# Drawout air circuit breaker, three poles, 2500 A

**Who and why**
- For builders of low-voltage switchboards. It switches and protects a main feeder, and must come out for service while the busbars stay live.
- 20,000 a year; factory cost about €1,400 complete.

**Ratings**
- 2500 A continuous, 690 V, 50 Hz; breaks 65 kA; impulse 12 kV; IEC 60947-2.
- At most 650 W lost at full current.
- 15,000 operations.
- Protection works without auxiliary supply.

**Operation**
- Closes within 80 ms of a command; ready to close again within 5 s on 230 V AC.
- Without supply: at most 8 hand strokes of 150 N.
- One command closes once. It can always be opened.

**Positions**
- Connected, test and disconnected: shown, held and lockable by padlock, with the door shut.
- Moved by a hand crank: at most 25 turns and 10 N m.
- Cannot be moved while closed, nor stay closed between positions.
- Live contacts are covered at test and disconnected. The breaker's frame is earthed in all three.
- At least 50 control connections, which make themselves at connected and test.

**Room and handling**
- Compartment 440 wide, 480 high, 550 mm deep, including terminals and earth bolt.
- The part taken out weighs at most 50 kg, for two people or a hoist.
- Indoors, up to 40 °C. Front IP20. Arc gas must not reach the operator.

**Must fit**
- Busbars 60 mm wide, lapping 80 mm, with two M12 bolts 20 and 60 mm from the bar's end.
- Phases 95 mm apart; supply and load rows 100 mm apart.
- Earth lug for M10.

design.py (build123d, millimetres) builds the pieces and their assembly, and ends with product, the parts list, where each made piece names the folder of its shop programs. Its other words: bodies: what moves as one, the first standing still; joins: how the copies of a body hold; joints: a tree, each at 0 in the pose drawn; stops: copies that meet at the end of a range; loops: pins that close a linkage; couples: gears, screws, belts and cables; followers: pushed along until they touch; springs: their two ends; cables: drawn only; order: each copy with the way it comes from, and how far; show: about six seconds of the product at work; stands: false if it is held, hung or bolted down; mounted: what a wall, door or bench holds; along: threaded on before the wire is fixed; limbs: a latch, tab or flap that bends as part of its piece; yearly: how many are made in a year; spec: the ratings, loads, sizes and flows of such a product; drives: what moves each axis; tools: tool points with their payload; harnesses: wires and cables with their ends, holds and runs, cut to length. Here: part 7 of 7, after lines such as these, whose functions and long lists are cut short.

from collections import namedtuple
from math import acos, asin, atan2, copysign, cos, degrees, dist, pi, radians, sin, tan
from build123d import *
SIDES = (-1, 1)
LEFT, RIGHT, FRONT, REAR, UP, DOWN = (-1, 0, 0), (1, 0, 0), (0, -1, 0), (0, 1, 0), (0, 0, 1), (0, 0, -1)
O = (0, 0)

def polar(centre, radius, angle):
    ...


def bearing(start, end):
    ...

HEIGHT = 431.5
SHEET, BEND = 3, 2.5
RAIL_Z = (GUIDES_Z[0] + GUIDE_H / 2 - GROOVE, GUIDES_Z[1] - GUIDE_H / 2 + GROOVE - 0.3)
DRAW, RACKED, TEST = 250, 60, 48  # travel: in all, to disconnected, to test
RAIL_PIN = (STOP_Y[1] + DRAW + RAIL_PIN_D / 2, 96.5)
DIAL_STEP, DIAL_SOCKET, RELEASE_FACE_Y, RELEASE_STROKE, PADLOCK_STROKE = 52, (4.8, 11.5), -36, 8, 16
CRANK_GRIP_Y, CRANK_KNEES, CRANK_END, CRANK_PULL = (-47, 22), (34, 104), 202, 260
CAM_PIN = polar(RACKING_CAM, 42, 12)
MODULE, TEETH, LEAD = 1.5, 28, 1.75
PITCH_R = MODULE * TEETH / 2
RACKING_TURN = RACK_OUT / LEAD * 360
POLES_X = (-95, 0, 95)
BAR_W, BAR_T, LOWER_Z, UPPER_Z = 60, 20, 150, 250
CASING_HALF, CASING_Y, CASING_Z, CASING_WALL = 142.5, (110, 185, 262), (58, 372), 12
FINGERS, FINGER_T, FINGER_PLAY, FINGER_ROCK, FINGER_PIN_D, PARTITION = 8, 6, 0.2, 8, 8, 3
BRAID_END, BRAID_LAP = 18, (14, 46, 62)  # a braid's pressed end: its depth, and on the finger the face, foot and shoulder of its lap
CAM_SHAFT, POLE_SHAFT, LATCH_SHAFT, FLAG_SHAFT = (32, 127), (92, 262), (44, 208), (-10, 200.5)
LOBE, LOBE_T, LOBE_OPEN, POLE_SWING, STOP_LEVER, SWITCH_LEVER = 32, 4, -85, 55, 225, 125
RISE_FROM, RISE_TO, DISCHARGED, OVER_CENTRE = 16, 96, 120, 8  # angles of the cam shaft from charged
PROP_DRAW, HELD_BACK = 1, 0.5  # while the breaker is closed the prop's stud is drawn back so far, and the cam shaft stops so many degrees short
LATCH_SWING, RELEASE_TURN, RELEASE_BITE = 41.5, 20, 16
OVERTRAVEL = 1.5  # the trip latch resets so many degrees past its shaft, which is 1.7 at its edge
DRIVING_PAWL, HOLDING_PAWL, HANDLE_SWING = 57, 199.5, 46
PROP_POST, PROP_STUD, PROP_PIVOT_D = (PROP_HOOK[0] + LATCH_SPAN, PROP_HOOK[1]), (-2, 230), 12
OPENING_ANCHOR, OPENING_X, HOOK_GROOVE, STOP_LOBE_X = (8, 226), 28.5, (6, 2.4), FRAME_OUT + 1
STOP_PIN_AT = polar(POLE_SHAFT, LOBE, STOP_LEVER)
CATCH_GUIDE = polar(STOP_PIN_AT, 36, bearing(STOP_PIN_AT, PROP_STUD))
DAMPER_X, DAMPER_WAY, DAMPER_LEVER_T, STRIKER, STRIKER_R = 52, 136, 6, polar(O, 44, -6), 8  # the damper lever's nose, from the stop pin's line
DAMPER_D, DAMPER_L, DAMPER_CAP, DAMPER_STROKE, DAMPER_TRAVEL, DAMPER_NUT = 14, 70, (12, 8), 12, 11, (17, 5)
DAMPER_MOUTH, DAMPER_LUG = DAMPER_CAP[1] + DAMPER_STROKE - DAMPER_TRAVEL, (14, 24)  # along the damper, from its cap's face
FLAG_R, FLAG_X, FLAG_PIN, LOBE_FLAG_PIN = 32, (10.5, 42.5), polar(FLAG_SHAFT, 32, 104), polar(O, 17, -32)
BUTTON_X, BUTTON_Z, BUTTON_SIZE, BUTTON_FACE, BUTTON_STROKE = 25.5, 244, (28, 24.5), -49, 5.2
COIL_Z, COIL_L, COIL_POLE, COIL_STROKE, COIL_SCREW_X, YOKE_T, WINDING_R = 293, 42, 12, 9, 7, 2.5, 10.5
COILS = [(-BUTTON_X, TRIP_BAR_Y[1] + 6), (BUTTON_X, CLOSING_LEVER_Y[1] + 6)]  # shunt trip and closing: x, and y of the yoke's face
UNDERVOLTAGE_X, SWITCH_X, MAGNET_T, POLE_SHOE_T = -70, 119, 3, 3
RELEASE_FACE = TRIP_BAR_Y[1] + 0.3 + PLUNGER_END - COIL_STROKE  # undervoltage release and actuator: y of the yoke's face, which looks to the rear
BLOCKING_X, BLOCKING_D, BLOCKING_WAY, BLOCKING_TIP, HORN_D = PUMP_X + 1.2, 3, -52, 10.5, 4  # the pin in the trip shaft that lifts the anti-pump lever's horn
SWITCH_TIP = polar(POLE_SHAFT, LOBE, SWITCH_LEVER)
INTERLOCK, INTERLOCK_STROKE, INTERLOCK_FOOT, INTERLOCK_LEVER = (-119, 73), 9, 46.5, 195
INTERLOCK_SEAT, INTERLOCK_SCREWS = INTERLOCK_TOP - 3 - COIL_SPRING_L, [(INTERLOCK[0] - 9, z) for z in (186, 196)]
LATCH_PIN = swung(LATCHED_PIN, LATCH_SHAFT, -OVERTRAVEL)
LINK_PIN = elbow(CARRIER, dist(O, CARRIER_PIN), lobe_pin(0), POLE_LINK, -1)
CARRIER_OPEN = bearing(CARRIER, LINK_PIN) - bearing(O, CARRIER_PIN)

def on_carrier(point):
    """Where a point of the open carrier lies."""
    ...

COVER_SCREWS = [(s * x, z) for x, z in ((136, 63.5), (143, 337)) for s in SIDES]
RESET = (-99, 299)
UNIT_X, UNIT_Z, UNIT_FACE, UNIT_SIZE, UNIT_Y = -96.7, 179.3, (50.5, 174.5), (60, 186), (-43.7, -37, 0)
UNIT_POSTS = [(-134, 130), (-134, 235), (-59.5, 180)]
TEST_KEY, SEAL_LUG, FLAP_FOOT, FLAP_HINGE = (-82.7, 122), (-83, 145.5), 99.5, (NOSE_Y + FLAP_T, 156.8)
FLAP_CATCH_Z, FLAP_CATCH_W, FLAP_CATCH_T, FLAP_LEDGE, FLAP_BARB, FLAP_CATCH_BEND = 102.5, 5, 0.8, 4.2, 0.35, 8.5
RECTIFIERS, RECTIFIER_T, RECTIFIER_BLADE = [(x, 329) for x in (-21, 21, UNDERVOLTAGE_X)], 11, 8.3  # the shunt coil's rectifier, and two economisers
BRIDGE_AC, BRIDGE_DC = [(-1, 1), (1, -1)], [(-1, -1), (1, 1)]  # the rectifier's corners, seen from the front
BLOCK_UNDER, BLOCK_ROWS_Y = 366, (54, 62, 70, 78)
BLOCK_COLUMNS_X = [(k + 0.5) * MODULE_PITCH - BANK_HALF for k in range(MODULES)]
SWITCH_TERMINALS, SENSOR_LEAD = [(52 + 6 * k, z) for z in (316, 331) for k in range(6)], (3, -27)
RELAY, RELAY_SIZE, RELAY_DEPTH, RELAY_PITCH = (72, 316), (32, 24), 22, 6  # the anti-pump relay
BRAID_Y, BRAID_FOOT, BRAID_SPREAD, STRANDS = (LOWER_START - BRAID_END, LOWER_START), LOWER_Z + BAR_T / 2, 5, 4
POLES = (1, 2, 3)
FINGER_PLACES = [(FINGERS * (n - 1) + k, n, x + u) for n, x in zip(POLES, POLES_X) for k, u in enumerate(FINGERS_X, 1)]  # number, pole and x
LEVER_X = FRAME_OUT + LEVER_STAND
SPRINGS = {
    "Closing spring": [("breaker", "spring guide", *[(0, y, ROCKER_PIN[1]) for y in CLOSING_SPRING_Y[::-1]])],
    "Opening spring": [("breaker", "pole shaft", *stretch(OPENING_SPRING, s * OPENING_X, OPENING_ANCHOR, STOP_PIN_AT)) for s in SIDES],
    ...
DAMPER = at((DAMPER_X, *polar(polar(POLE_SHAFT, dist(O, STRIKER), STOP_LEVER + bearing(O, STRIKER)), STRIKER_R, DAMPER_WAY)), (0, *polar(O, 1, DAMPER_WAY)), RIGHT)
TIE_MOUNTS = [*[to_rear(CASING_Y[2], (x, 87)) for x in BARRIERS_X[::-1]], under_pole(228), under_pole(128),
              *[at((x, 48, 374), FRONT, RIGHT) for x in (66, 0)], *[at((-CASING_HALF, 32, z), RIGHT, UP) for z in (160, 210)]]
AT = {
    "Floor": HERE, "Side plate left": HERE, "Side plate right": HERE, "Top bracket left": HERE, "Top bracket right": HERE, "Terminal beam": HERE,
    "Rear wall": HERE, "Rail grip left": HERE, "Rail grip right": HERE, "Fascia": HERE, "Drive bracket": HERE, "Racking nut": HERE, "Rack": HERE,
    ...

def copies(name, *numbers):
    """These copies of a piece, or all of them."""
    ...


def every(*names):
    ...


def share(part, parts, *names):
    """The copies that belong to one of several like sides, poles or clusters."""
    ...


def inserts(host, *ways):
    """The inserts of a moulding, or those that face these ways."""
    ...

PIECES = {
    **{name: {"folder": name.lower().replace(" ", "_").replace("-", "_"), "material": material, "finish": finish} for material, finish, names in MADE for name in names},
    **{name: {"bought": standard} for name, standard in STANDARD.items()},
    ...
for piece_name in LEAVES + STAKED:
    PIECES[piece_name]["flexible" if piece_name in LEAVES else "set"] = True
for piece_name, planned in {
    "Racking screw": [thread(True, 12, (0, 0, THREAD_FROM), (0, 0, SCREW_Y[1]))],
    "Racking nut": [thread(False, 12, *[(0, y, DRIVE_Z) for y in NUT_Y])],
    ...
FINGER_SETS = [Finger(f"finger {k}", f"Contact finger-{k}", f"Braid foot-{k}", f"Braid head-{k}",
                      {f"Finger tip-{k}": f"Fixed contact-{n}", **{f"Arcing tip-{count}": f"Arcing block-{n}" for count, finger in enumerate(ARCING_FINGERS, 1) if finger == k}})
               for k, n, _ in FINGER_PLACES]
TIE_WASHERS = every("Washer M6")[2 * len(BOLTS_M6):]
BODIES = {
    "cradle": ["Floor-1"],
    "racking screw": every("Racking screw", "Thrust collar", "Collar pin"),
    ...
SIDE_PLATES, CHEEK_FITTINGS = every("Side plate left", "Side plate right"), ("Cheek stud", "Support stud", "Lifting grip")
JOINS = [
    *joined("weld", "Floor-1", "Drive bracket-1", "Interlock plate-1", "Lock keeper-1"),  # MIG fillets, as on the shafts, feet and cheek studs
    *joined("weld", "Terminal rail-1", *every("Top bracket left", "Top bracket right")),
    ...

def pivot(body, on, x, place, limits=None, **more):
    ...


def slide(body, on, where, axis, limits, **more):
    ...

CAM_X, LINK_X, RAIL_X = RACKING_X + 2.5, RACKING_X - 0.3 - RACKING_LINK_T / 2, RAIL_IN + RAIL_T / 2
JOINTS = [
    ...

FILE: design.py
    slide("shunt plunger", "breaker", (*COILS[0], COIL_Z), FRONT, (0, COIL_STROKE)),
    slide("closing plunger", "breaker", (*COILS[1], COIL_Z), FRONT, (0, COIL_STROKE)),
    slide("undervoltage plunger", "breaker", (UNDERVOLTAGE_X, RELEASE_FACE - COIL_L, COIL_Z), FRONT, (0, COIL_STROKE)),
    slide("reset button", "breaker", (RESET[0], RELEASE_FACE - COIL_L, RESET[1]), FRONT, (0, COIL_STROKE)),
    slide("switch plunger", "breaker", (SWITCH_X, SWITCH_TIP[0], 310), UP, (-5, 0)),
    slide("damper rod", "breaker", tuple((DAMPER * Location((0, 0, DAMPER_LUG[0]))).position), (0, *polar(O, -1, DAMPER_WAY)), (0, DAMPER_TRAVEL)),
    slide("interlock rod", "breaker", (*INTERLOCK, INTERLOCK_SEAT), UP, (-INTERLOCK_STROKE, 0)),
    pivot("flap", "breaker", UNIT_X, FLAP_HINGE, (-100, 0), after={"flap catch": FLAP_CATCH_BEND}, holds_by=["Trip unit flap-1", "Trip unit front-1"]),
]


def loop(first, second, x, place):
    return {"between": [first, second], "at": (x, *place), "axis": RIGHT}


def follower(body, toward, *between):
    return {"joint": body, "between": list(between), **({"toward": toward} if toward else {"pushed": True})}


def put(names, way=None, travel=40, **more):
    return {"put": [names] if isinstance(names, str) else names, **({"from": way, "travel": travel} if way else {}), **more}


def slant(angle):
    return 0, *polar(O, 1, angle)


def led(names, *moves):
    return put(names, path=list(moves))


def stacked(way, travel, *layers):
    return [put(layer, way, travel) for layer in layers]


def group(name, first, *steps):
    return {"group": name, "steps": [put(first), *steps]}


def bolted(size, bolt, way, *numbers):
    return stacked(way, 30, copies(f"Washer {size}", *numbers), copies(f"Lock washer {size}", *numbers), copies(bolt, *numbers))


def insert_steps(host):
    return [put(inserts(host, way), way, 50) for way in (FRONT, REAR, LEFT, RIGHT, UP) if inserts(host, way)]


def side_plate_group(n, out, into):
    return group(f"side {n}", SIDE_PLATES[n - 1], put([*share(n, 2, "Guide", "Rail pad"), f"Bush-{n}"], into),
                 *bolted("M5", "Bolt M5", out, 6 * n - 5, 6 * n - 4), *bolted("M6", "Bolt M6", out, *range(5 * n - 4, 5 * n + 1)))


def racking_cam_steps(n, out, into):
    """The cam is dropped over the stud of the connected breaker, which times it, and is then pinned to its link. The side grip follows, since the pivot's flange passes its place."""
    return [group(f"racking cam {n}", f"Cam pivot-{n}", put(f"Racking cam-{n}", into), put(f"Clip 12-{n}", UP)), led(f"@racking cam {n}", (0, 2.3, 43), (0, 15, 0), (0, 0, 200)),
            *bolted("M8", "Pivot bolt", out, n), led(f"Link stud-{2 * n}", (10 * into[0], 0, 0), (0, 0, 130)), put(f"Side grip-{n}", out)]


def cluster_group(n):
    """A fixture holds the combs down while their pins are pressed in."""
    fingers, pins = share(n, 6, "Cluster finger"), share(n, 6, "Cluster pin")
    return group(f"cluster {n}", f"Cluster carrier-{n}", put(f"Terminal-{n}", REAR), put(pins[0], RIGHT, 80), *stacked(FRONT, 50, fingers[::2], fingers[1::2]),
                 put(pins[1:3], RIGHT, 80), put(share(n, 6, "Comb spring"), FRONT, 50), put(pins[3:], RIGHT, 80))


def pole_steps(n):
    """Each finger gets its tips and its braid alone, between two flat electrodes; the braids' feet are then welded to the clamped conductor one by one, from the front."""
    fingers, screws, back = FINGER_SETS[FINGERS * (n - 1):FINGERS * n], share(n, 3, "Leg screw"), slant(CARRIER_OPEN)
    return [
        group(f"fixed contact {n}", f"Upper conductor-{n}", put(f"Conductor block-{2 * n}", DOWN), put(f"Fixed contact-{n}", FRONT),
              group(f"runner {n}", f"Arc runner-{n}", put(f"Arcing block-{n}", FRONT)), *stacked(UP, 60, f"@runner {n}", share(n, 3, "Runner screw"))),
        put(f"@fixed contact {n}", FRONT, 130),
        group(f"moving contact {n}", f"Lower conductor-{n}", put(f"Conductor block-{2 * n - 1}", DOWN),
              *[step for finger in fingers for step in (group(finger.body, finger.copy, put([*finger.tips, finger.head, finger.foot], back)), put(f"@{finger.body}", FRONT))],
              group(f"carrier {n}", f"Contact carrier-{n}", *insert_steps(f"Contact carrier-{n}"), *stacked(back, 40, share(n, 3, "Finger spring", "Guide spring"), f"Finger guide-{n}"),
                    put(f"Pole link-{n}", FRONT), put(f"Carrier pin-{n}", RIGHT, 60), put(copies("Clip 6", 2 * n - 1, 2 * n), FRONT)),
              put(f"@carrier {n}", [-v for v in back], 60), put(f"Gas seal-{n}", back), put(f"Finger pin-{n}", RIGHT, 80),
              *stacked(LEFT, 30, f"Carrier leg-{2 * n - 1}", screws[:2]), *stacked(RIGHT, 30, f"Carrier leg-{2 * n}", screws[2:])),
        put(f"@moving contact {n}", FRONT, 130),
    ]


def chute_steps(n):
    return [group(f"chute {n}", f"Chute wall-{2 * n - 1}", *stacked(RIGHT, 30, share(n, 3, "Arc plate", "Front runner"), f"Chute wall-{2 * n}")), put(f"@chute {n}", UP, 100)]


def rocker_group(n, into, *posts):
    return group(f"rocker {n}", f"Rocker-{n}", *stacked(into, 30, f"Rocker roller-{n}", [f"Roller stud-{n}", *posts]))


def coil_group(n, spring, open_side, pole_side, head_side, on_pole=()):
    winding, pole, plunger = (every(f"Coil {name}", f"Actuator {name}")[n - 1] for name in ("winding", "pole", "plunger"))
    return group(f"coil {n}", f"Coil yoke-{n}", group(f"bobbin {n}", f"Coil bobbin-{n}", put(winding, in_place="wound")), put(f"@bobbin {n}", open_side),
                 put(pole, pole_side), group(f"plunger {n}", plunger, put(f"Coil rod-{n}", pole_side)),
                 *stacked(head_side, 80, *on_pole, spring, f"@plunger {n}"), put(f"Clip 3-{n}", open_side))


def cheek_steps(n, out, into, *studs):
    return [group(f"cheek {n}", f"Cheek-{n}", put(share(n, 2, *CHEEK_FITTINGS), out), put([f"Bush-{n + 2}", *studs], into)), *stacked(out, 30, f"@cheek {n}", share(n, 2, "Cheek screw"))]


def rail_steps(n, grip, out, into):
    """The rails first enter the cradle under their breaker; the rail stops then keep them in it."""
    return [group(f"rail {n}", f"Rail-{n}", put([f"Rail pin-{n}", grip], out), put(share(n, 2, "Rail grip screw"), into)), put(f"@rail {n}", DOWN, 140)]

DRIVE_STEPS = [
    put("Floor-1"), put(every("Drive bracket", "Interlock plate", "Lock keeper"), UP, 60), put(every("Jaw stud"), DOWN), led("Rack-1", (0, 40, 0), (0, 0, 60)), put("Rack stud-1", UP, 60),
    put("Thrust collar-1", UP), *stacked(UP, 60, "Racking nut-1", every("Nut screw")), put("Racking screw-1", FRONT, 130), put("Collar pin-1", LEFT),
    put("Indicator rod-1", REAR, 100), put("Clip 4-4", UP), led("Indicator fork-1", (15, 0, 0), (0, 0, 50)), put(every("Fork screw"), REAR),
    put("Lock bar-1", UP, 60), put(["Pawl stud-6", "Pawl stud-7", "Spring post-1", "Tall spring post-1"], REAR, 30), put("Latch spring-1", UP),
    group("release", "Release rod-1", put("Release button-1", FRONT)), put("Release spring-1", UP, 60),
    *stacked(FRONT, 120, "Fascia-1", every("Fascia screw", "Position dial", "Padlock slide"), "@release"), put(["Clip 8-1", "Padlock pin-1"], UP),
]
CRADLE_STEPS = [
    side_plate_group(1, LEFT, RIGHT), put("@side 1", LEFT, 60), *bolted("M5", "Bolt M5", LEFT, 3, 4),
    group("cross shaft", "Cross shaft-1", put("Pinion-1", RIGHT, 200), put("Cross crank-1", LEFT), put("Cross crank-2", RIGHT)),
    led("@cross shaft", (6, 0, 0), (0, 0, 15)),
    side_plate_group(2, RIGHT, LEFT), put("@side 2", RIGHT, 60), *bolted("M5", "Bolt M5", RIGHT, 9, 10),
    *stacked(RIGHT, 30, "Racking link-1", "Link stud-1"), *stacked(LEFT, 30, "Racking link-2", "Link stud-3"),
    *[led(copy, (50, 0, 0), (0, 0, HEIGHT)) for copy in ("Washer M10-1", "Earth bolt-1")], *stacked(LEFT, 40, "Washer M10-2", "Lock washer M10-1", "Earth nut-1", "Washer M10-3", "Washer M10-4", "Earth nut-2"),
    *stacked(UP, 60, *every("Outer earth jaw", "Inner earth jaw", "Earth clamp"), copies("Stud washer", 1, 2), every("Jaw nut")),
    group("rear wall", "Rear wall-1", *insert_steps("Rear wall-1"),
          *[step for n in range(1, 7) for step in (cluster_group(n), put(f"@cluster {n}", FRONT, 160))], put(every("Cluster screw"), REAR), put(every("Phase barrier"), REAR, 100),
          group("shutter", "Moving shutter-1", put(every("Shutter pin") + copies("Spring post", 8, 9), FRONT), put(every("Shutter screw"), REAR),
                put("Shutter roller-1", LEFT), put("Shutter roller-2", RIGHT), put(copies("Clip 4", 5, 6), UP)),
          *stacked(FRONT, 30, "Fixed shutter-1", "@shutter", every("Shutter stud", "Anchor nut"), every("Anchor screw"), every("Shutter spring"))),
    *stacked(REAR, 80, "@rear wall", copies("Washer M8", 7, 8, 9, 10), every("Wall bolt")), *stacked(FRONT, 30, copies("Washer M8", 3, 4, 5, 6), copies("Lock washer M8", 3, 4, 5, 6), every("Wall nut")),
    group("crank", "Crank stem-1", put("Crank grip-1", FRONT, 80), *stacked(REAR, 40, "Crank arm-1", "Crank shaft-1"), put(every("Wave washer"), UP), put(every("Crank pin"), RIGHT)),
    put("@crank", FRONT, CRANK_PULL),
]
TOP_STEPS = [
    group("top frame", "Terminal rail-1", put("Top bracket left-1", LEFT), put("Top bracket right-1", RIGHT), *stacked(FRONT, 60, "Terminal beam-1", every("Beam screw")),
          *stacked(UP, 50, every("Control terminal")[::2], every("Control terminal")[1::2]), put("Marker strip-1", FRONT)),
    put("@top frame", UP, 60), *bolted("M5", "Bolt M5", LEFT, 5, 6), *bolted("M5", "Bolt M5", RIGHT, 11, 12),
    group("top plate", "Top plate-1", *stacked(DOWN, 30, *map(every, ("Shield stud", "Arc shield", "Washer M4", "Lock washer M4", "Shield nut")))),
    *stacked(UP, 30, "@top plate", every("Top screw")),
]
MECHANISM = group(
    "mechanism", "Mechanism plate-1", put(copies("Mechanism foot", 1, 3), LEFT), put("Prop pivot-1", RIGHT),
    put(["Bearing housing-1", "Trip bearing-1", "Rocker stud-1", "Anchor pin-1", *every("Guide pin", "Spacer")], RIGHT), put(share(1, 2, "Spacer screw", "Cam bearing"), LEFT),
    rocker_group(1, RIGHT),
    group("closing spring", "Spring guide-1", *stacked(REAR, 170, "Spring seat-1", "Closing spring-1", "Spring anchor-1")),
    group("cam shaft", "Cam shaft-1", *stacked(LEFT, 70, "Drive cam-1", "Cam spacer-1", "Charging cam-1", "Cam collar-1"), *stacked(RIGHT, 100, "Flag cam-1", "Charging cam-2", "Cam collar-2")),
    group("trip latch", "Latch shaft-1", *stacked(RIGHT, 60, "Trip latch-1", "Spring post-10")),
    *stacked(RIGHT, 100, "@rocker 1", "Rocker pin-1", "@closing spring", "@cam shaft", "@trip latch"),
    group("toggle", "Link pin-3", *stacked(LEFT, 30, "Knee roller-1", "Latch link-1", "Main link-1"), *stacked(RIGHT, 30, "Latch link-2", "Main link-2"), put(copies("Clip 6", 13, 14), REAR)),
    put("@toggle", REAR, 120), put("Latch pin-1", RIGHT, 60), put(copies("Clip 6", 15, 16), slant(200), 60),
    group("flags", "Flag shaft-1", *stacked(LEFT, 60, "Latch buffer-1", "State flag-1")),
    put("@flags", RIGHT, 100), put("Charge flag-1", RIGHT, 100, turn={"at": (BUTTON_X, *FLAG_SHAFT), "axis": RIGHT, "angle": -35}),
    rocker_group(2, LEFT, "Lifter post-1"),
    group("right plate", "Mechanism plate-2", put(copies("Mechanism foot", 2, 4) + ["Handle stop-1", "Damper lug-1", *copies("Tall spring post", 3, 5)], RIGHT),
          put(["Bearing housing-2", "Trip bearing-2", "Rocker stud-2", "Anchor pin-2", "Long spring post-1"], LEFT), put("Cam bearing-2", RIGHT)),
    *stacked(RIGHT, 100, "@rocker 2", "@right plate", share(2, 2, "Spacer screw"), "Ratchet-1", "Pawl-1", ["Pawl stud-1", "Spring post-3"]),
    *stacked(LEFT, 30, "Stop wheel-1", "Closing prop-1", ["Spring post-2", "Tall spring post-2"]), put(copies("Clip 9", 2, 3), UP, 20),
    put("Latch spring-3", slant(HOLDING_PAWL)), led("Latch spring-2", (0, 0, 6), (-30, 0, 0)), led("Reset spring-1", (0, -8, 6), (0, 0, 70)),
    group("pole shaft", "Pole shaft-1", *stacked(LEFT, 150, *copies("Lobe", 1, 3, 5, 7, 10)), *stacked(RIGHT, 150, *copies("Lobe", 2, 4), "Damper lever-1", *copies("Lobe", 6, 8, 9))),
    put("@pole shaft", REAR, 80), *stacked(LEFT, 30, "Closing interlock-1", ["Stop pin-1", "Pawl stud-5", "Tall spring post-6"]), put("Stop pin-2", RIGHT, 30),
    led("Flag link-1", (0, 0, -2), (0, 160, 0)), led("Small stud-1", (-10, 0, 0), (0, -40, 4)), led("Small stud-2", (-10, 0, 0), (0, 60, 0)),
    put(every("Opening damper", "Damper rod"), slant(DAMPER_WAY)), put("Damper nut-1", slant(DAMPER_WAY), 70),
    put(every("Opening spring"), slant(bearing(OPENING_ANCHOR, STOP_PIN_AT) + 90), 70),
    group("closing crank", "Closing crank-1", put("Closing crank pin-1", RIGHT)),
    group("closing lever", "Closing lever-1", *stacked(LEFT, 30, "Anti-pump lever-1", ["Small stud-3", "Spring post-11"], "@closing crank")),
    led("@closing lever", (0, 6, 6), (0, 0, 120)), put(every("Lever spacer"), UP), led("Return spring-2", (0, 8, 3), (0, 0, 100)),
    *stacked(LEFT, 110, "Trip shaft-1", "Closing shaft-1"), put([*copies("Clip 8", 2, 3, 4, 5), *every("Release pin"), "Closing crank pin-2"], UP, 60),
    put("Blocking pin-1", slant(BLOCKING_WAY + 180)),
    group("coil shelf", "Coil shelf-1", *[coil_group(n, f"Coil spring-{n}", UP, FRONT, REAR) for n in (1, 2)], *stacked(UP, 40, "@coil 1", "@coil 2"),
          put(every("Yoke screw") + copies("Spring post", 6, 7), DOWN), put(copies("Latch spring", 5, 6), FRONT, 80)),
    *stacked(UP, 50, "@coil shelf", copies("Shelf screw", 1, 2, 3, 4)), put("Trip bar-1", UP, 60), put(every("Trip bar screw"), FRONT),
    *[group(f"{name.lower()} button", f"{name} stem-1", put(f"{name} button-1", FRONT)) for name in ("Open", "Close")],
    group("buttons", "Button plate-1", *stacked(FRONT, 70, every("Button spring"), "@open button", "@close button"), put(copies("Clip 4", 1, 2), UP)),
    *stacked(FRONT, 60, "@buttons", copies("Shelf screw", 5, 6)),
    group("handle", "Handle plate-1", *stacked(RIGHT, 40, "Handle-1", every("Handle screw")), *stacked(LEFT, 30, "Pawl-2", ["Pawl stud-2", "Spring post-5"]),
          put(["Spring post-4", "Tall spring post-4"], RIGHT), put("Latch spring-4", slant(DRIVING_PAWL))),
    put("@handle", RIGHT, 60), put("Clip 9-1", UP), led("Return spring-1", (30, 0, 0)),
)
BREAKER = group(
    "breaker", "Rear casing-1", *insert_steps("Rear casing-1"), *[step for n in POLES for step in pole_steps(n)],
    *stacked(REAR, 80, every("Conductor washer"), every("Conductor screw"), every("Current sensor"), every("Sensor screw")),
    group("front casing", "Front casing-1", *insert_steps("Front casing-1"), put(every("Opening buffer"), REAR, 60)),
    put("@front casing", FRONT, 120), *stacked(REAR, 190, every("Tie rod sleeve"), copies("Tie rod", 5, 6)), *stacked(FRONT, 30, TIE_WASHERS[:2], every("Tie nut")[:2]),
    put(copies("Tie mount", 1, 2), REAR), put(copies("Tie mount", 3, 4), DOWN), *stacked(FRONT, 40, every("Rectifier", "Economiser"), every("Rectifier screw")),
    coil_group(3, "Trip spring-1", DOWN, REAR, FRONT), coil_group(4, "Trip spring-2", DOWN, REAR, FRONT, ["Holding magnet-1", "Pole shoe-1"]),
    *stacked(FRONT, 100, every("Release bracket", "Anti-pump relay"), every("Accessory screw")[:6], "@coil 3", "@coil 4", "Reset rod-1"), put(every("Release screw"), UP),
    MECHANISM, put("@mechanism", FRONT, 190), put(copies("Tie rod", 1, 2, 3, 4), REAR, 190), *stacked(REAR, 50, TIE_WASHERS[2:], every("Tie nut")[2:]),
    put("Centre pin-1", RIGHT, 180), put("Link pin-1", LEFT, 70), put("Link pin-2", RIGHT, 70),
    put(copies("Clip 6", 7, 8, 9, 10), FRONT, 60), led(copies("Clip 6", 11, 12), (0, *polar(O, 10, 60))),
    put(every("Gear motor", "Gear motor output"), RIGHT, 90), put(every("Motor screw"), FRONT, 170),
    *stacked(UP, 100, every("Auxiliary switch", "Switch plunger"), "Control contact block-1"),
    group("interlock", "Interlock bracket-1", *stacked(UP, 200, "Coil spring-3", "Interlock rod-1", "Interlock cap-1"), put("Clip 4-3", FRONT)), put("@interlock", FRONT, 120),
    *stacked(FRONT, 180, every("Accessory screw")[6:], every("Reset button", "Cover post", "Trip unit post") + copies("Tie mount", 5, 6)),
    put("Tie bar-1", DOWN), *cheek_steps(1, LEFT, RIGHT, *every("Blade stud")), *cheek_steps(2, RIGHT, LEFT), put(copies("Tie mount", 7, 8), FRONT, 60),
    *stacked(LEFT, 30, "Earth blade-1", copies("Stud washer", 3, 4, 5), every("Blade nut")),
    group("position feeler", "Position feeler-1", put("Feeler pin-1", LEFT), put("Lifting pin-1", RIGHT)), *stacked(LEFT, 30, "@position feeler", copies("Pawl stud", 3, 4)),
    group("trip unit", "Trip unit front-1", put("Trip unit flap-1", FRONT), put("Flap pin-1", LEFT), put("Flap pin-2", RIGHT),
          group("board", "Trip board-1", put(every("Display", "Key switch", "Test key"), FRONT)), *stacked(REAR, 60, "@board", "Trip unit case-1", every("Board screw")),
          put("Keypad-1", FRONT)),
    *stacked(FRONT, 60, "@trip unit", every("Trip unit screw")),
    *[step for n in POLES for step in chute_steps(n)], *stacked(UP, 40, every("Arc filter"), every("Arc cover"), every("Arc cover screw")),
    group("cover", "Front cover-1", put(every("Flag window"), REAR, 150)), *stacked(FRONT, 160, "@cover", every("Cover screw")),
    *rail_steps(1, "Rail grip left-1", LEFT, RIGHT), *rail_steps(2, "Rail grip right-1", RIGHT, LEFT),
)


# ================================================================ wiring
def end(copy, by, place, out, row, **more):
    return {"on": copy, "by": by, "at": place, "out": out, "row": row, **more}


def block_end(column, ways):
    """The first terminals in a column of the sliding contact block."""
    return end("Control contact block-1", "spring", (BLOCK_COLUMNS_X[column], sum(BLOCK_ROWS_Y[:ways]) / ways, BLOCK_UNDER), DOWN, REAR, pitch=BLOCK_ROWS_Y[1] - BLOCK_ROWS_Y[0])


def switch_end(*terminals):
    """Each changeover contact has three terminals: common, break and make."""
    pins = {str(k): (SWITCH_X - 15, *SWITCH_TERMINALS[terminal]) for k, terminal in enumerate(terminals, 1)}
    return end("Auxiliary switch-1", "screw", [sum(axis) / len(pins) for axis in zip(*pins.values())], LEFT, REAR, pins=pins)


def bridge_ends(names, corners):
    """Single receptacles on the rectifier's blades at these corners."""
    (x, z), y = RECTIFIERS[0], CASING_Y[0] - 2 * RECTIFIER_T
    return {name: end("Rectifier-1", "spade 6.3", (x + s * RECTIFIER_BLADE, y, z + t * RECTIFIER_BLADE), FRONT, UP if (s, t) == BRIDGE_DC[0] else RIGHT) for name, (s, t) in zip(names, corners)}


def economiser_end(n, row):
    """The upper blades take the alternating supply, the lower feed the coil."""
    x, z = RECTIFIERS[n]
    return end(f"Economiser-{n}", "spade 6.3", (x, CASING_Y[0] - 2 * RECTIFIER_T, z + row * RECTIFIER_BLADE), FRONT, RIGHT, pitch=2 * RECTIFIER_BLADE)


def coil_end(n):
    x, y = COILS[n - 1]
    return end(f"Coil winding-{n}", "lead", (x, y + 30, COIL_Z + WINDING_R), UP, REAR, pitch=2.5)


def on_mount(n, bundle):
    seat = Plane(TIE_MOUNTS[n - 1])
    return {"tie": f"Tie mount-{n}", "at": tuple(seat.origin + seat.z_dir * (4.1 + bundle / 2)), "along": tuple(seat.x_dir)}


def on_post(copy, place, y, aside):
    return {"tie": copy, "at": (place[0] + aside, y, place[1]), "along": REAR}


def leads(name, after, first, second, via, wires, holds=None, **run):
    """One run between two ends, pin to pin."""
    return {"name": name, "after": after, "ends": {"a": first, "b": second}, "holds": holds or {}, "runs": [{"via": ["a", *via, "b"], **run}],
            "wires": [[net, f"a.{pin}", f"b.{pin}", wire, amps] for pin, (net, wire, amps) in enumerate(wires, 1)]}


def mains(unit, amps):
    return [(f"{unit} L", "0.75 mm2 brown", amps), (f"{unit} N", "0.75 mm2 blue", amps)]


SENSOR_WIRES = [("CT_{}1", "red", 0.5), ("CT_{}2", "black", 0.5), ("DI_{}", "yellow", 0.01), ("VREF", "white", 0.01)]
COIL_AMPS, RELAY_AMPS, WIRED_AFTER = 1.4, 0.01, "Trip unit post-3"
HARNESSES = [
    {"name": "Sensor leads", "after": "Trip unit screw-3",
     "ends": {"board": {"board": "Trip board-1", "ref": "J1"},
              **{phase: end(f"Current sensor-{n}", "lead", (x, CASING_Y[2] + SENSOR_LEAD[0], LOWER_Z + SENSOR_LEAD[1]), DOWN, RIGHT, pitch=1.8) for n, x, phase in zip(POLES, POLES_X, "ABC")}},
     "holds": {f"t{n}": on_mount(n, bundle) for n, bundle in enumerate((5.9, 8.1, 9.7, 9.7), 1)} | {"post": on_post("Trip unit post-3", UNIT_POSTS[2], 45, -9.6)},
     "runs": [{"via": via, "cover": "sleeve"} for via in (["C", 68, "t1", 95.5, "t2", 70, (-76, 260, 96), "t3", 103, "t4", 130, "post", 90, "board"], ["B", 68, "t2"], ["A", 65, (-88, 262, 102), "t3"])],
     "wires": [[net.format(phase), f"{phase}.{pin}", f"board.{4 * k + pin}", f"AWG24 {colour} 600 V", amps] for k, phase in enumerate("ABC") for pin, (net, colour, amps) in enumerate(SENSOR_WIRES, 1)]},
    {"name": "Trip unit supply and actuator", "after": "Trip unit screw-3",
     "ends": {"board": {"board": "Trip board-1", "ref": "J2"}, "block": block_end(0, 2), "actuator": end("Actuator winding-1", "lead", (RESET[0] - WINDING_R, 48, RESET[1]), LEFT, REAR, pitch=2)},
     "holds": {"t7": on_mount(7, 3.7), "t8": on_mount(8, 3.7), "post": on_post("Cover post-3", COVER_SCREWS[2], 44, 6.8)},
     "runs": [["board", 112, (-120, 24, 125), "t7", 51, "t8", 140, (-125, 28, 236), (-130, 24, 312), "post", 90, (-112, 66, 342), "block"], ["actuator", 65, (-132, 64, 320), "post"]],
     "wires": [["GND", "block.1", "board.1", "AWG22 black", 0.5], ["AUX", "block.2", "board.2", "AWG22 red", 0.5],
               ["+24V", "board.3", "actuator.1", "AWG22 orange", 0.5], ["ACTUATOR", "board.4", "actuator.2", "AWG22 white", 0.5]]},
    # The first contact of the auxiliary switch feeds the shunt coil while the breaker is closed; the third and fourth signal
    {"name": "Control", "after": WIRED_AFTER,
     "ends": {"shunt": block_end(3, 2), "third": block_end(8, 3), "fourth": block_end(9, 3), "cut-off": switch_end(0, 2), "signals": switch_end(*range(6, 12)),
              **bridge_ends(("live", "neutral"), BRIDGE_AC)},
     "holds": {"t5": on_mount(5, 8), "t6": on_mount(6, 4)},
     "runs": [["cut-off", 85, "t5", 68, "t6", 64, "shunt"], ["signals", 70, "t5", 70, "third"], ["t5", 60, "fourth"], ["t6", 70, "live"], ["t6", 80, "neutral"]],
     "wires": [["shunt L", "shunt.1", "cut-off.1", "0.75 mm2 brown", COIL_AMPS], ["shunt switched", "cut-off.2", "live.1", "0.75 mm2 black", COIL_AMPS],
               ["shunt N", "neutral.1", "shunt.2", "0.75 mm2 blue", COIL_AMPS],
               *[[f"{contact} {way}", f"signals.{3 * k + pin}", f"{contact}.{pin}", "0.75 mm2 grey", 3] for k, contact in enumerate(("third", "fourth"))
                 for pin, way in enumerate(("common", "break", "make"), 1)]]},
    # The command reaches the closing coil through the relay's break contact. On closing, the auxiliary switch's second contact picks the relay up,
    # which then holds itself by its make contact: whatever opens the breaker, the coil stays dead until the command has been taken away
    {"name": "Closing circuit", "after": WIRED_AFTER,
     "ends": {"command": block_end(11, 2), "switch": switch_end(3, 5), "close": economiser_end(1, 1),
              "relay": end("Anti-pump relay-1", "screw", (RELAY[0], CASING_Y[0] - RELAY_DEPTH, RELAY[1]), FRONT, RIGHT, pitch=RELAY_PITCH)},
     "runs": [["relay", 70, "command"], ["relay", 37, "switch"], ["relay", 75, "close"]],
     "wires": [["close L", "command.1", "relay.3", "0.75 mm2 brown", COIL_AMPS], ["close L", "relay.3", "switch.1", "0.75 mm2 brown", RELAY_AMPS],
               ["close switched", "relay.1", "close.1", "0.75 mm2 black", COIL_AMPS], *[["anti-pump", "switch.2", f"relay.{pin}", "0.75 mm2 red", RELAY_AMPS] for pin in (4, 5)],
               ["close N", "close.2", "relay.2", "0.75 mm2 blue", COIL_AMPS], ["close N", "relay.2", "command.2", "0.75 mm2 blue", COIL_AMPS]]},
    {"name": "Shunt coil leads", "after": WIRED_AFTER, "ends": {"coil": coil_end(1), **bridge_ends(("plus", "minus"), BRIDGE_DC)},
     "runs": [["coil", 44, "plus"], ["coil", 60, "minus"]],
     "wires": [["Shunt +", "coil.1", "plus.1", "0.5 mm2 red", COIL_AMPS], ["Shunt -", "coil.2", "minus.1", "0.5 mm2 black", COIL_AMPS]]},
    leads("Closing coil leads", WIRED_AFTER, coil_end(2), economiser_end(1, -1), [65], [("Closing +", "0.5 mm2 red", COIL_AMPS), ("Closing -", "0.5 mm2 black", COIL_AMPS)]),
    leads("Undervoltage coil leads", WIRED_AFTER, end("Coil winding-3", "lead", (UNDERVOLTAGE_X + WINDING_R, 24, COIL_Z), RIGHT, REAR, pitch=2.5), economiser_end(2, -1), [85, (-46, 34, 312)],
          [("Undervoltage +", "0.5 mm2 red", COIL_AMPS), ("Undervoltage -", "0.5 mm2 black", COIL_AMPS)]),
    leads("Undervoltage leads", WIRED_AFTER, economiser_end(2, 1), block_end(1, 2), [40], mains("undervoltage", COIL_AMPS)),
    leads("Motor leads", WIRED_AFTER, end("Gear motor-1", "lead", (124, 16, 272), UP, REAR, pitch=2.5), block_end(13, 3), [80, "post", 105, (112, 70, 351)],
          [*mains("motor", 0.5), ("PE", "0.75 mm2 green-yellow", 0)], {"post": on_post("Cover post-4", COVER_SCREWS[3], 34, -7.5)}, cover="sleeve"),
]


def strand(k, n, x, place):
    """One of the four limp braids of 25 mm2 that carry a finger's current: it runs from the pressed foot on the lower conductor to the pressed head on the finger,
    and bows out between them, so that it bends by itself."""
    along, bow = (place + 0.5) * BRAID_END / STRANDS, BRAID_SPREAD * (2 * place / (STRANDS - 1) - 1)
    foot, head = (BRAID_Y[0] + along, BRAID_FOOT), on_carrier((BRAID_LAP[0] + along, BRAID_LAP[1]))
    belly = (foot[0] + head[0]) / 2 + bow, (foot[1] + head[1]) / 2
    return {"d": FINGER_T, "finish": "copper",
            "through": [["breaker", (x, *foot), UP], [f"carrier {n}", (x, *belly), slant(bearing(foot, head))], [f"finger {k}", (x, *head), slant(90 + CARRIER_OPEN)]]}


def move(seconds, **values):
    return {"move": {name.replace("_", " "): value for name, value in values.items()}, "seconds": seconds}


STROKE = (360 - DISCHARGED) // 6
SHOW = [
    # close
    move(0.3, close_button=BUTTON_STROKE, pole_shaft=0, trip_latch=0),
    move(0.1, cam_shaft=RISE_FROM, pole_shaft=0, trip_latch=OVERTRAVEL),
    *[move(seconds, cam_shaft=RISE_FROM + part * (RISE_TO - RISE_FROM), pole_shaft=part * POLE_SWING, trip_latch=OVERTRAVEL) for seconds, part in ((0.15, 0.35), (0.3, 1))],
    move(0.2, cam_shaft=DISCHARGED, close_button=0),
    # recharge: two strokes by hand, the rest by motor
    *[step for k in (1, 2) for step in (move(0.1, handle=3), move(0.3, handle=3 + STROKE, cam_shaft=DISCHARGED + k * STROKE), move(0.2, handle=0))],
    move(0.5, cam_shaft=360 - HELD_BACK),
    # a fault: the actuator trips the breaker and throws out the reset button; the latch resets
    move(0.3, reset_button=COIL_STROKE),
    move(0.1, trip_latch=LATCH_SWING / 2, pole_shaft=46),
    move(0.1, trip_latch=LATCH_SWING - 2, pole_shaft=0, cam_shaft=360),
    move(0.2, trip_latch=0, pole_shaft=0),
    move(0.2, reset_button=0, release_button=RELEASE_STROKE),
    # rack out and draw out; the undervoltage release drops once the control contacts have parted
    move(1.2, racking_screw=RACKING_TURN),
    move(0.1, undervoltage_plunger=COIL_STROKE),
    move(1.1, left_rail=DRAW),
]

# Each solenoid's plunger, winding and least force: a coil pulls with 5000 ampere-turns across its open gap, and the actuator strikes by its spring
SOLENOIDS = [*[(f"{name} plunger", f"Coil winding-{n}", 12) for n, name in enumerate(("shunt", "closing", "undervoltage"), 1)], ("reset button", "Actuator winding-1", 8)]

# Main circuit, 690 V 2500 A a pole: terminal, cluster, upper conductor, fixed contact, fingers, braid heads, their strands (the cables), braid feet,
# lower conductor, cluster, terminal.
# Control supply, 230 V AC 2 A, fused in the switchboard, through the control terminals and the sliding contact block: gear motor 0.5 A,
# shunt coil 1.4 A in pulses through the auxiliary switch and a bridge rectifier; closing coil (through the anti-pump relay) and undervoltage coil
# each 1.4 A to pull in and 0.07 A to hold through an economiser, so that a held command does them no harm.
# Trip circuit, 24 V 0.5 A from the three current sensors or the switchboard's 24 V DC: trip board, display and trip actuator.
product = {
    "name": "Drawout air circuit breaker, three poles, 2500 A",
    "yearly": 20000,
    "pieces": PIECES,
    "bodies": BODIES,
    "joins": JOINS,
    "joints": JOINTS,
    "limbs": [{"name": "flap catch", "of": "Trip unit flap-1", "box": [(s * FLAP_CATCH_W, 3.1 + s * 3, FLAP_CATCH_Z - FLAP_HINGE[1] + s * 1.5) for s in SIDES],
               "at": (UNIT_X, FLAP_HINGE[0], FLAP_CATCH_Z + FLAP_CATCH_T / 2), "axis": RIGHT, "range": (0, FLAP_CATCH_BEND)}],
    "stops": [
        {"joint": "left rail", "at": DRAW, "between": ["Rail pin-1", "Rail stop-1"]},
        {"joint": "left rail", "at": 0, "between": ["Rail-1", "Rear wall-1"]},
        {"joint": "breaker", "at": 0, "between": ["Support stud-1", "Rail-1"]},
        *[{"joint": "handle", "at": a, "between": ["Handle plate-1", "Handle stop-1"]} for a in (0, HANDLE_SWING)],
        {"joint": "pole shaft", "at": 0, "between": ["Contact carrier-2", "Opening buffer-3"]},
        {"joint": "pole shaft", "at": POLE_SWING, "between": ["Stop pin-1", "Mechanism plate-1"]},
    ],
    "loops": [
        loop("cradle", "right rail", RAIL_X, (RAIL_PIN[0], RAIL_Z[0])) | {"type": "slot", "along": FRONT},
        *[loop(f"racking link {n}", f"racking cam {n}", s * LINK_X, CAM_PIN) for n, s in enumerate(SIDES, 1)],
        loop("latch link", "trip latch", 0, LATCH_PIN),
        *[loop(f"pole link {n}", f"carrier {n}", x, LINK_PIN) for n, x in zip(POLES, POLES_X)],
        loop("flag link", "state flag", -18.3, FLAG_PIN),
        loop("closing interlock", "breaker", -LEVER_X - SHEET / 2, CATCH_GUIDE) | {"type": "slot", "along": slant(bearing(STOP_PIN_AT, PROP_STUD))},
    ],
    "couples": [
        {"follows": "rack", "drive": "racking screw", "ratio": LEAD / 360, "between": ["Racking nut-1", "Racking screw-1"]},
        {"follows": "cross shaft", "drive": "rack", "ratio": degrees(1 / PITCH_R), "between": ["Pinion-1", "Rack-1"]},
    ],
    "followers": [
        follower("lock bar", -1, "Lock bar-1", "Release rod-1"),
        follower("left rail", 0, "Cheek stud-1", "Racking cam-1"),
        follower("dial", 0, "Indicator rod-1", "Indicator fork-1"),
        follower("shutter", -1, "Shutter roller-1", "Cheek-1"),
        follower("position feeler", 1, "Feeler pin-1", "Trip ramp-1"),
        follower("trip shaft", -1, "Trip bar-1", "Open stem-1", "Coil rod-1", "Coil plunger-3", "Actuator plunger-1", "Lifting pin-1"),
        follower("closing lever", -1, "Closing lever-1", "Close stem-1", "Coil rod-2"),
        follower("prop", -1, "Closing prop-1", "Stop wheel-1"),
        follower("driving pawl", 1, "Pawl-2", "Ratchet-1"),
        follower("holding pawl", 1, "Pawl-1", "Ratchet-1"),
        follower("rocker", -1, "Rocker roller-1", "Charging cam-1"),
        follower("spring guide", -1, "Spring guide-1", "Spring anchor-1"),
        follower("charge flag", 1, "Charge flag-1", "Flag cam-1"),
        follower("anti-pump lever", 1, "Anti-pump lever-1", "Lifter post-1", "Blocking pin-1"),
        follower("closing shaft", -1, "Closing crank pin-1", "Anti-pump lever-1"),
        *[follower(f"finger {k}", -1, f"Finger tip-{k}", f"Fixed contact-{n}") for k, n, _ in FINGER_PLACES],
        *[follower(f"finger guide {n}", 1, f"Finger guide-{n}", *share(n, 3, "Contact finger")[2:4]) for n in POLES],
        follower("switch plunger", -1, "Switch plunger-1", "Lobe-9"),
        follower("damper rod", 1, "Damper rod-1", "Damper lever-1"),
        follower("interlock rod", 1, "Interlock cap-1", "Lobe-10"),
    ],
    "springs": [{"copy": f"{name}-{n}", "from": [first, start], "to": [second, end]} for name, fitted in SPRINGS.items() for n, (first, second, start, end, *_) in enumerate(fitted, 1)],
    "cables": [strand(k, n, x, place) for k, n, x in FINGER_PLACES for place in range(STRANDS)],
    "drives": [{"joint": "cam shaft", "by": ["Gear motor-1", "Gear motor output-1"], "rated": 25, "peak": 50, "speed": 60, "brake": False},
               *[{"joint": body, "by": [winding, BODIES[body][0]], "rated": newtons, "peak": 2 * newtons, "speed": 400, "brake": False} for body, winding, newtons in SOLENOIDS]],
    "tools": [{"on": "Finger tip-1", "at": tuple(AT["Finger tip"][0].position), "payload_kg": 0}],  # its working point is the moving contact
    "order": [*DRIVE_STEPS, *CRADLE_STEPS, BREAKER, put("@breaker", FRONT, 400), *racking_cam_steps(1, LEFT, RIGHT), *racking_cam_steps(2, RIGHT, LEFT), *TOP_STEPS,
              put(every("Rail stop", "Trip ramp"), FRONT, 90), put(every("Ramp screw"), UP, 20), put("Rail stop pin-1", LEFT), put("Rail stop pin-2", RIGHT),
              put(every("Rail stop screw"), DOWN, 25)],
    "harnesses": HARNESSES,
    "show": SHOW,
    "stands": False,
    "mounted": ["Floor-1"],
    "spec": {
        "size": [None, None, HEIGHT],
        "grams": 86000,
        "volts": 690, "amps": 2500, "hz": 50, "ka": 65, "bil_kv": 12, "watts_lost": 560, "cooling": "AN", "ip": "IP20",
        "mates": [*[[terminal, "bar end 60"] for terminal in every("Terminal")], ["Earth bolt-1", "stud M10"]],
        "work": [{"drive": "racking screw", "by": "hand", "out": "left rail", "travel": RACKED, "newtons": 1400}],
        "loads": [{"joint": "handle", "newtons": 250}, {"joint": "cam shaft", "newton_metres": 25}, {"joint": "pole shaft", "newton_metres": 20},
                  {"joint": "racking screw", "newton_metres": 8}],
        "swap": {"pull": FRONT, "grip": "Rail grip left-1", "release": "release button", "live": False, "tools": True},
    },
}
